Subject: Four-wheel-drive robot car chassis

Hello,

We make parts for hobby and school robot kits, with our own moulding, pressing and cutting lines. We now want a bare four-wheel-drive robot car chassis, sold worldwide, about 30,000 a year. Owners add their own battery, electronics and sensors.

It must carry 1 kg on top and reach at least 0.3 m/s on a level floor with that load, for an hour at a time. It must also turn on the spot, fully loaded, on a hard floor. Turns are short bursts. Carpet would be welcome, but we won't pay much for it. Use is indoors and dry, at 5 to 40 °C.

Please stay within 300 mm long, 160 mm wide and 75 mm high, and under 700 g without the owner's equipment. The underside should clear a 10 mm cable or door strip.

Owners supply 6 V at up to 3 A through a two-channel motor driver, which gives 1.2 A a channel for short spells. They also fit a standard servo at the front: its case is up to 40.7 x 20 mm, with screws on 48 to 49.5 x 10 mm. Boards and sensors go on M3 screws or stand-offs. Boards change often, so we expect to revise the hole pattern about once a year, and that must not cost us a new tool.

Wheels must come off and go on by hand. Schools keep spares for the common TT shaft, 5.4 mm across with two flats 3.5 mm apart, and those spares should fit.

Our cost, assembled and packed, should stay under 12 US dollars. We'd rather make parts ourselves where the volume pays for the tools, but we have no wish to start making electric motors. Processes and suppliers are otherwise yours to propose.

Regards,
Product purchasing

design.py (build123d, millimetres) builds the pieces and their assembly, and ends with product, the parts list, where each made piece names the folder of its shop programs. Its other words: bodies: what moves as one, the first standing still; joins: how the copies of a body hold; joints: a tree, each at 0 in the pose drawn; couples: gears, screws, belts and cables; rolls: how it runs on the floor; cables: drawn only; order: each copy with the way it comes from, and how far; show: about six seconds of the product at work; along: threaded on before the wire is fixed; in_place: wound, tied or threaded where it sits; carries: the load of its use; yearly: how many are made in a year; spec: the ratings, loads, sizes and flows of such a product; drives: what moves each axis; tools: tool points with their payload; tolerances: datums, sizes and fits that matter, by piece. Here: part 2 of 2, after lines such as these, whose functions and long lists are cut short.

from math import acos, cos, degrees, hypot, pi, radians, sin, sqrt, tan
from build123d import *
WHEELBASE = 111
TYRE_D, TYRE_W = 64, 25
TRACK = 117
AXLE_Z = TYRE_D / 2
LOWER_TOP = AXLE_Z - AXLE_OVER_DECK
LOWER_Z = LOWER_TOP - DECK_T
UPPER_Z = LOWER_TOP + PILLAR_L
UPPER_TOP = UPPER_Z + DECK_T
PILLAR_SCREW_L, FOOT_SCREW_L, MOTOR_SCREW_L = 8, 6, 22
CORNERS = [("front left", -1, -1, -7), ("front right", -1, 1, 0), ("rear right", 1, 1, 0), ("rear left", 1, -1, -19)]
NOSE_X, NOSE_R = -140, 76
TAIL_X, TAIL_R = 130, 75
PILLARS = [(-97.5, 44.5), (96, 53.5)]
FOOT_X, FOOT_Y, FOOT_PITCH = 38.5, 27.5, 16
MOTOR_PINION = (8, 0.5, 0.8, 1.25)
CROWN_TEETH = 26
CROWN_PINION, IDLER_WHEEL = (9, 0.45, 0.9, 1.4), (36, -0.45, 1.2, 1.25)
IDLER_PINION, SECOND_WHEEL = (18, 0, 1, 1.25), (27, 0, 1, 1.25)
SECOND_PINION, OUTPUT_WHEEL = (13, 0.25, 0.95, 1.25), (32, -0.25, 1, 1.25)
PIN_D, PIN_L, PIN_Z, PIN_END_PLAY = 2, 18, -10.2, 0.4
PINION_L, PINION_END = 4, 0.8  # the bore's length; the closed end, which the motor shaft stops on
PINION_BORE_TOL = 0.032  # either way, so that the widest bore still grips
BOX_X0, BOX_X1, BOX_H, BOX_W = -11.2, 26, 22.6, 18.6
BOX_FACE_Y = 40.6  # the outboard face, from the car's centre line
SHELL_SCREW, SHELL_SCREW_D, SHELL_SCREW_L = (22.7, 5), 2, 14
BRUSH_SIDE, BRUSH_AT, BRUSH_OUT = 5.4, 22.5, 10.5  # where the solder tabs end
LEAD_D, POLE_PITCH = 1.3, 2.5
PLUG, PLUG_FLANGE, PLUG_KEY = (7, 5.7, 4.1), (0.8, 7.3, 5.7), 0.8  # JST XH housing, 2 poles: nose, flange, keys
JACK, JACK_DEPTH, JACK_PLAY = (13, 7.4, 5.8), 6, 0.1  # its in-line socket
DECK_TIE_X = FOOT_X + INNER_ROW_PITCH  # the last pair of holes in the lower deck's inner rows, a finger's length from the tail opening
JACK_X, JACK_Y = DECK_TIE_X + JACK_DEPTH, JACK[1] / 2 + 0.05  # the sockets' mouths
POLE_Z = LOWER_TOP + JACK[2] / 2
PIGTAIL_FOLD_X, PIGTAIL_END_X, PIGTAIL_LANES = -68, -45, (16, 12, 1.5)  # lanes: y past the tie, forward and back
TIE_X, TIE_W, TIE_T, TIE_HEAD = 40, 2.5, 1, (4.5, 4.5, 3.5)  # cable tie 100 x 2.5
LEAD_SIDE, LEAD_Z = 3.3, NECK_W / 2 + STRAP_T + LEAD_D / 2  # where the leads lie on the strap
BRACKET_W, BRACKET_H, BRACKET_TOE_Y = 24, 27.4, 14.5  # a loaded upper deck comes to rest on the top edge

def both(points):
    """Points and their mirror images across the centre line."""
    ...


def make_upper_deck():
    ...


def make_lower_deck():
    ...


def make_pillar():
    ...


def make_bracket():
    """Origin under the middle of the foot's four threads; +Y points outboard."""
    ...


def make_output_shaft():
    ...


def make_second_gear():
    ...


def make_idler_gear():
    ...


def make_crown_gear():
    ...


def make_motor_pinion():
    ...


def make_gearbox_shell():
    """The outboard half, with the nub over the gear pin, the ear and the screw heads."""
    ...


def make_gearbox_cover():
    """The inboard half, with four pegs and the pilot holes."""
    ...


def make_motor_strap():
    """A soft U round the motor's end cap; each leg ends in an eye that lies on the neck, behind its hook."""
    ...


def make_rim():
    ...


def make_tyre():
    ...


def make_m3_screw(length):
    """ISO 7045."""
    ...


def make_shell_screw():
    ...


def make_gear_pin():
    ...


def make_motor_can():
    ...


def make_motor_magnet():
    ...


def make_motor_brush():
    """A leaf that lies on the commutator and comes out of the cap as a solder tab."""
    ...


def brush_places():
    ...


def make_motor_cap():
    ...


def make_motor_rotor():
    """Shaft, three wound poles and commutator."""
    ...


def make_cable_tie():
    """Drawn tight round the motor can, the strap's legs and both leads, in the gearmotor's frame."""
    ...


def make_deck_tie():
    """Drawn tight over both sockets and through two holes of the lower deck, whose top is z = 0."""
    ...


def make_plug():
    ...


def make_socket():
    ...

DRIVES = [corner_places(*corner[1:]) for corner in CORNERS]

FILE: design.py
if __name__ == "__main__":
    pillar, bracket, rim, tyre = make_pillar(), make_bracket(), make_rim(), make_tyre()
    shell, cover, strap, pin = make_gearbox_shell(), make_gearbox_cover(), make_motor_strap(), make_gear_pin()
    output_shaft, second_gear, idler_gear = make_output_shaft(), make_second_gear(), make_idler_gear()
    crown_gear, pinion = make_crown_gear(), make_motor_pinion()
    can, magnet, cap, brush, rotor = make_motor_can(), make_motor_magnet(), make_motor_cap(), make_motor_brush(), make_motor_rotor()
    pillar_screw, foot_screw, motor_screw = (make_m3_screw(length) for length in (PILLAR_SCREW_L, FOOT_SCREW_L, MOTOR_SCREW_L))
    shell_screw, socket, plug, tie = make_shell_screw(), make_socket(), make_plug(), make_cable_tie()
    assembly = Compound(children=[
        Location((0, 0, LOWER_Z)) * make_lower_deck(),  # Lower deck-1
        Location((0, 0, UPPER_Z)) * make_upper_deck(),  # Upper deck-1
        *[Location((x, y, LOWER_TOP)) * pillar for x, y in both(PILLARS)],  # Pillar
        *[Location((x, y, LOWER_Z), (180, 0, 0)) * pillar_screw for x, y in both(PILLARS)],  # Pillar screw
        *[Location((x, y, UPPER_TOP)) * pillar_screw for x, y in both(PILLARS)],  # Pillar screw
        *[d["bracket"] * bracket for d in DRIVES],  # L bracket
        *[at * foot_screw for d in DRIVES for at in d["foot screws"]],  # Foot screw
        *[at * motor_screw for d in DRIVES for at in d["motor screws"]],  # Motor screw
        *[d["shell"] * shell for d in DRIVES],  # Gearbox shell
        *[d["box"] * cover for d in DRIVES],  # Gearbox cover
        *[at * shell_screw for d in DRIVES for at in d["shell screws"]],  # Shell screw
        *[d["pin"] * pin for d in DRIVES],  # Gear pin
        *[d["output"] * output_shaft for d in DRIVES],  # Output shaft
        *[d["second"] * second_gear for d in DRIVES],  # Second gear
        *[d["idler"] * idler_gear for d in DRIVES],  # Idler gear
        *[d["crown"] * crown_gear for d in DRIVES],  # Crown gear
        *[d["pinion"] * pinion for d in DRIVES],  # Motor pinion
        *[d["motor"] * can for d in DRIVES],  # Motor can
        *[d["motor"] * Rot(Z=turn) * magnet for d in DRIVES for turn in (0, 180)],  # Motor magnet
        *[d["motor"] * cap for d in DRIVES],  # Motor end cap
        *[d["motor"] * at * brush for d in DRIVES for at in brush_places()],  # Motor brush
        *[d["rotor"] * rotor for d in DRIVES],  # Motor rotor
        *[d["box"] * strap for d in DRIVES],  # Motor strap
        *[d["box"] * tie for d in DRIVES],  # Cable tie
        *[Location((JACK_X, side * JACK_Y, POLE_Z)) * socket for side in (-1, 1)],  # Motor socket
        *[Location((JACK_X, side * JACK_Y, POLE_Z)) * plug for side in (-1, 1)],  # Motor plug
        Location((DECK_TIE_X, 0, LOWER_TOP)) * make_deck_tie(),  # Deck tie-1
        *[d["wheel"] * rim for d in DRIVES],  # Rim
        *[d["wheel"] * tyre for d in DRIVES],  # Tyre
    ])


# ================================================================ product
def copies(piece, n, each):
    """The names of corner n's copies of a piece that each corner has several of."""
    return [f"{piece}-{(n - 1) * each + k}" for k in range(1, each + 1)]


def wire(side, pole, way):
    """A lead on one side of the car; the inner pole (1) is red on the right and black on the left."""
    return {"d": LEAD_D, "finish": "red plastic" if pole * side > 0 else "black plastic",
            "through": [["frame", [p[0], side * p[1], p[2]], [v[0], side * v[1], v[2]]] for p, v in way]}


def lead(end, side, level):
    """From the upper (level 1) or lower (-1) motor tab, under the motor's tie and along the middle channel to its side's socket."""
    middle, tie_x, pole = BOX_FACE_Y - BOX_W / 2, WHEELBASE / 2 - TIE_X, level * end
    y, z, back, aft = JACK_Y - pole * POLE_PITCH / 2, POLE_Z + end * LEAD_D / 2, JACK_X - JACK[0], (1, 0, 0)
    way = [((end * (WHEELBASE / 2 - BOX_X1 - BRUSH_AT), middle - BRUSH_OUT, AXLE_Z + level * BRUSH_SIDE), (end, 0, 0)),
           *[((end * (tie_x + s * TIE_W / 2), middle - LEAD_Z, AXLE_Z + level * LEAD_SIDE), (end, 0, 0)) for s in (-1, 1)]]
    if end < 0:  # the front leads turn back in a loop of slack
        way += [((-tie_x - 10, (middle - LEAD_Z + y) / 2, AXLE_Z - 3 + level * LEAD_SIDE), (0, -3, -1)),
                ((-tie_x, y, z + 4 + level * 2), (4, 0, -1)), ((tie_x, y, z), aft)]
    else:
        way += [((FOOT_X - 8, y + 8, AXLE_Z - 4 + level * 2), (3, -3, -2))]
    return wire(side, pole, way + [((back - 8, y, z), aft), ((back, y, z), aft)])


def pigtail(side, pole):
    """The plug's 200 mm lead for the driver's screw terminals, folded twice on the lower deck until a driver is fitted."""
    start, z, fore = JACK_X - JACK_DEPTH + PLUG[0] + PLUG_FLANGE[0], LOWER_TOP + LEAD_D / 2, (-1, 0, 0)
    y, past_tie = JACK_Y - pole * POLE_PITCH / 2, PIGTAIL_LANES[0] + pole * POLE_PITCH / 2
    out, back = PIGTAIL_LANES[1] + pole * LEAD_D / 2, PIGTAIL_LANES[2] - pole * LEAD_D / 2
    first, second = (past_tie - y) / 2, (out - back) / 2  # radii of the folds
    return wire(side, pole, [((start, y, POLE_Z), (1, 0, 0)), ((start + first, y + first, (POLE_Z + z) / 2), (0, 5, -1)),
                             ((start, past_tie, z), fore), ((DECK_TIE_X, past_tie, z), fore), ((FOOT_X + BRACKET_W / 2, out, z), fore),
                             ((PIGTAIL_FOLD_X, out, z), fore), ((PIGTAIL_FOLD_X - second, back + second, z), (0, -1, 0)),
                             ((PIGTAIL_FOLD_X, back, z), (1, 0, 0)), ((PIGTAIL_END_X, back, z), (1, 0, 0))])


YELLOW, WHITE = "#dcd21e plastic", "white plastic"
MOTOR = "DC motor 130, brushed, 6 V 1.2 W input, 0.6 A stalled, 6000 rpm free, knurled shaft"
CONNECTOR = "JST XH in-line socket and plug, 2 poles, keyed, 3 A, with leads"
FREE_RPM, STALL = 125, 0.1
FREE_AMPS, RATED_AMPS, STALL_AMPS = 0.07, 0.2, 0.6
RATED = round(STALL * (RATED_AMPS - FREE_AMPS) / (STALL_AMPS - FREE_AMPS), 3)
bodies, joints, couples, joins, drives, corner_steps = {"frame": ["Lower deck-1"]}, [], [], [], [], []
for n, ((name, end, side, _), d) in enumerate(zip(CORNERS, DRIVES), 1):
    wheel, second, idler, crown, motor = (f"{name} {part}" for part in ("wheel", "second gear", "idler", "crown gear", "rotor"))
    bodies |= {wheel: [f"Output shaft-{n}", f"Rim-{n}", f"Tyre-{n}"], second: [f"Second gear-{n}"], idler: [f"Idler gear-{n}"],
               crown: [f"Crown gear-{n}"], motor: [f"Motor rotor-{n}", f"Motor pinion-{n}"]}
    inboard, outboard, to_motor = [0, -side, 0], [0, side, 0], [-end, 0, 0]
    for body, at, axis in ((wheel, "output", [0, 1, 0]), (second, "second", [0, 1, 0]), (idler, "idler", [0, 1, 0]),
                           (crown, "crown", [0, 1, 0]), (motor, "rotor", to_motor)):
        joints.append({"name": body, "type": "hinge", "on": "frame", "moves": body, "at": list(d[at].position), "axis": axis})
    couples += [
        {"follows": second, "drive": wheel, "ratio": -OUTPUT_WHEEL[0] / SECOND_PINION[0], "between": [f"Second gear-{n}", f"Output shaft-{n}"]},
        {"follows": idler, "drive": second, "ratio": -SECOND_WHEEL[0] / IDLER_PINION[0], "between": [f"Idler gear-{n}", f"Second gear-{n}"]},
        {"follows": crown, "drive": idler, "ratio": -IDLER_WHEEL[0] / CROWN_PINION[0], "between": [f"Crown gear-{n}", f"Idler gear-{n}"]},
        {"follows": motor, "drive": crown, "ratio": side * CROWN_TEETH / MOTOR_PINION[0], "between": [f"Motor pinion-{n}", f"Crown gear-{n}"]}]
    drives.append({"joint": wheel, "by": [f"Motor can-{n}", f"Motor rotor-{n}"], "rated": RATED, "peak": STALL, "speed": 6 * FREE_RPM, "brake": False})
    joins += [[f"Rim-{n}", f"Output shaft-{n}", "press"], [f"Motor pinion-{n}", f"Motor rotor-{n}", "press"],
              [f"Tyre-{n}", f"Rim-{n}", "press"],  # stretched over the lips into the bead seats
              [f"Cable tie-{n}", f"Motor can-{n}", "tie"],
              [f"Motor strap-{n}", f"Gearbox shell-{n}", "snap"], [f"Motor strap-{n}", f"Gearbox cover-{n}", "snap"]]
    corner_steps += [
        {"group": wheel, "steps": [{"put": [f"Rim-{n}"]}, {"put": [f"Tyre-{n}"], "from": inboard, "travel": 35}]},
        {"group": f"{name} motor", "steps": [
            {"put": [f"Motor can-{n}", f"Motor end cap-{n}", f"Motor rotor-{n}", *copies("Motor magnet", n, 2), *copies("Motor brush", n, 2)]},
            {"put": [f"Motor pinion-{n}"], "from": [end, 0, 0], "travel": 10}]},
        {"group": f"{name} drive", "steps": [
            {"put": [f"Gearbox shell-{n}"]},  # teeth, pin and journals are greased as they go in
            *[{"put": [f"{piece}-{n}"], "from": inboard, "travel": 35}
              for piece in ("Gear pin", "Output shaft", "Second gear", "Idler gear", "Crown gear", "Gearbox cover")],
            {"put": copies("Shell screw", n, 2), "from": outboard, "travel": 20},
            {"put": [f"@{name} motor"], "from": to_motor, "travel": 30},
            {"put": [f"Motor strap-{n}"], "from": to_motor, "travel": 30},
            {"put": [f"L bracket-{n}"], "from": outboard, "travel": 35},  # over the gearbox's nub
            {"put": copies("Motor screw", n, 2), "from": inboard, "travel": 30},
            {"put": [f"@{wheel}"], "from": outboard, "travel": 35}]},  # the shaft's inboard end takes the push
        {"put": [f"@{name} drive"], "from": [0, 0, 1], "travel": 40},  # the foot's dowels drop into the deck
        {"put": copies("Foot screw", n, 4), "from": [0, 0, -1], "travel": 10}]
WHEELS = [drive["joint"] for drive in drives]

product = {
    "name": "4WD robot car chassis",
    "yearly": 30000,
    "pieces": {
        "Lower deck": {"folder": "lower_deck", "material": "acrylic", "finish": "black plastic"},
        "Upper deck": {"folder": "upper_deck", "material": "acrylic", "finish": "black plastic"},
        "Pillar": {"folder": "pillar", "material": "brass C360", "finish": "brass"},
        "L bracket": {"folder": "l_bracket", "material": "steel DC01", "finish": "zinc steel"},
        "Gearbox shell": {"folder": "gearbox_shell", "material": "ABS", "finish": YELLOW},
        "Gearbox cover": {"folder": "gearbox_cover", "material": "ABS", "finish": YELLOW},
        "Output shaft": {"folder": "output_shaft", "material": "acetal (POM)", "finish": WHITE},
        "Second gear": {"folder": "second_gear", "material": "acetal (POM)", "finish": WHITE},
        "Idler gear": {"folder": "idler_gear", "material": "PA6", "finish": WHITE},
        "Crown gear": {"folder": "crown_gear", "material": "acetal (POM)", "finish": WHITE},
        "Motor pinion": {"folder": "motor_pinion", "material": "acetal (POM)", "finish": WHITE},
        "Motor strap": {"folder": "motor_strap", "material": "TPU", "finish": "clear"},
        "Rim": {"folder": "rim", "material": "PA6-GF30", "finish": YELLOW},
        "Tyre": {"folder": "tyre", "material": "rubber NR", "finish": "black rubber"},
        "Motor can": {"bought": MOTOR, "material": "steel", "finish": "zinc steel", "grams": 5.5},
        "Motor magnet": {"bought": MOTOR, "material": "ferrite", "finish": "dark grey paint", "grams": 2},
        "Motor end cap": {"bought": MOTOR, "material": "PA6", "finish": WHITE, "grams": 0.8},
        "Motor brush": {"bought": MOTOR, "material": "phosphor bronze", "finish": "copper", "grams": 0.05},
        "Motor rotor": {"bought": MOTOR, "material": "steel", "finish": "copper", "grams": 7},
        "Motor socket": {"bought": CONNECTOR, "material": "PA6", "finish": WHITE, "grams": 0.5},
        "Motor plug": {"bought": CONNECTOR, "material": "PA6", "finish": WHITE, "grams": 0.3},
        "Deck tie": {"bought": "cable tie 100 x 2.5", "material": "PA6", "finish": "black plastic", "grams": 0.2},
        "Cable tie": {"bought": "cable tie 100 x 2.5", "material": "PA6", "finish": "black plastic", "grams": 0.2},
        "Gear pin": {"bought": f"ISO2338 {PIN_D}x{PIN_L}"},
        "Shell screw": {"bought": f"TAPPING {SHELL_SCREW_D}x{SHELL_SCREW_L}"},
        # The M3 screws are plain and run free, so that 0.15 N m gives 250 N of clamp: 15 MPa on the plastic under a head.
        "Pillar screw": {"bought": f"ISO7045 M3x{PILLAR_SCREW_L}"},
        "Foot screw": {"bought": f"ISO7045 M3x{FOOT_SCREW_L}"},
        "Motor screw": {"bought": f"ISO7045 M3x{MOTOR_SCREW_L}"},
    },
    "bodies": bodies,
    "joins": joins + [["Deck tie-1", held, "tie"] for held in ("Lower deck-1", *copies("Motor socket", 1, 2))],
    "joints": joints,
    "couples": couples,
    "drives": drives,
    "rolls": {"along": [-1, 0, 0], "wheels": [[wheel, f"Tyre-{n}"] for n, wheel in enumerate(WHEELS, 1)]},
    "tools": [{"on": "Upper deck-1", "at": [0, 0, UPPER_TOP], "payload_kg": 1}],
    "carries": [{"on": ["Upper deck-1"], "newtons": 10}],
    # One rail: 6 V, 0.8 A running, 2.4 A with all four stalled. The kit holds no electronics, so the owner brings it:
    # six AA cells (7.2 to 9.6 V), the switch that cuts all four drives, a step-down converter to 6 V and 3 A, and a
    # two-channel H-bridge of 1.2 A a channel. The motors never get the cells' full voltage. The bridge senses its current,
    # and a channel that takes over 0.5 A for 30 s is switched off; by then a stalled motor is 15 K warmer.
    # Left channel: pigtail, plug 1, socket 1, front left and rear left motor in parallel. Right channel: likewise, by plug 2.
    # Each motor (0.6 A stalled) has a red and a black AWG 26 lead from its tabs, under a tie, to the keyed 3 A socket.
    # The AWG 24 pigtails go up through the tail opening or the middle one to the driver's terminals
    # There is no brake, encoder, sensor or fan.
    "cables": [lead(end, side, level) for _, end, side, _ in CORNERS for level in (1, -1)]
              + [pigtail(side, pole) for side in (-1, 1) for pole in (1, -1)],
    "order": [
        {"put": ["Lower deck-1"]},
        *corner_steps,
        *[{"put": [f"Motor socket-{n}", f"Motor plug-{n}"], "from": [0, 0, 1], "travel": 30} for n in (1, 2)],
        {"put": ["Deck tie-1"], "in_place": "tied"},
        {"put": copies("Cable tie", 1, 4), "in_place": "tied"},  # once the sockets' leads are soldered to the tabs
        {"put": copies("Pillar", 1, 4), "from": [0, 0, 1], "travel": 10},
        {"put": copies("Pillar screw", 1, 4), "from": [0, 0, -1], "travel": 12},
        {"put": ["Upper deck-1"], "from": [0, 0, 1], "travel": 20},
        {"put": copies("Pillar screw", 2, 4), "from": [0, 0, 1], "travel": 12},
    ],
    "show": [
        {"move": {"roll": 250}, "seconds": 2},
        {"move": {"roll": -100}, "seconds": 2.5},
        {"move": {"roll": 0}, "seconds": 1.5},
    ],
    "tolerances": {"Motor pinion": {"features": [{"at": [0, 0, PINION_L / 2], "size": [-PINION_BORE_TOL, PINION_BORE_TOL]}]}},
    "spec": {"size": [TAIL_X - NOSE_X, TRACK + TYRE_W, TYRE_D], "grams": 600, "volts": 6,
             "loads": [{"joint": wheel, "newton_metres": STALL} for wheel in WHEELS]},
}
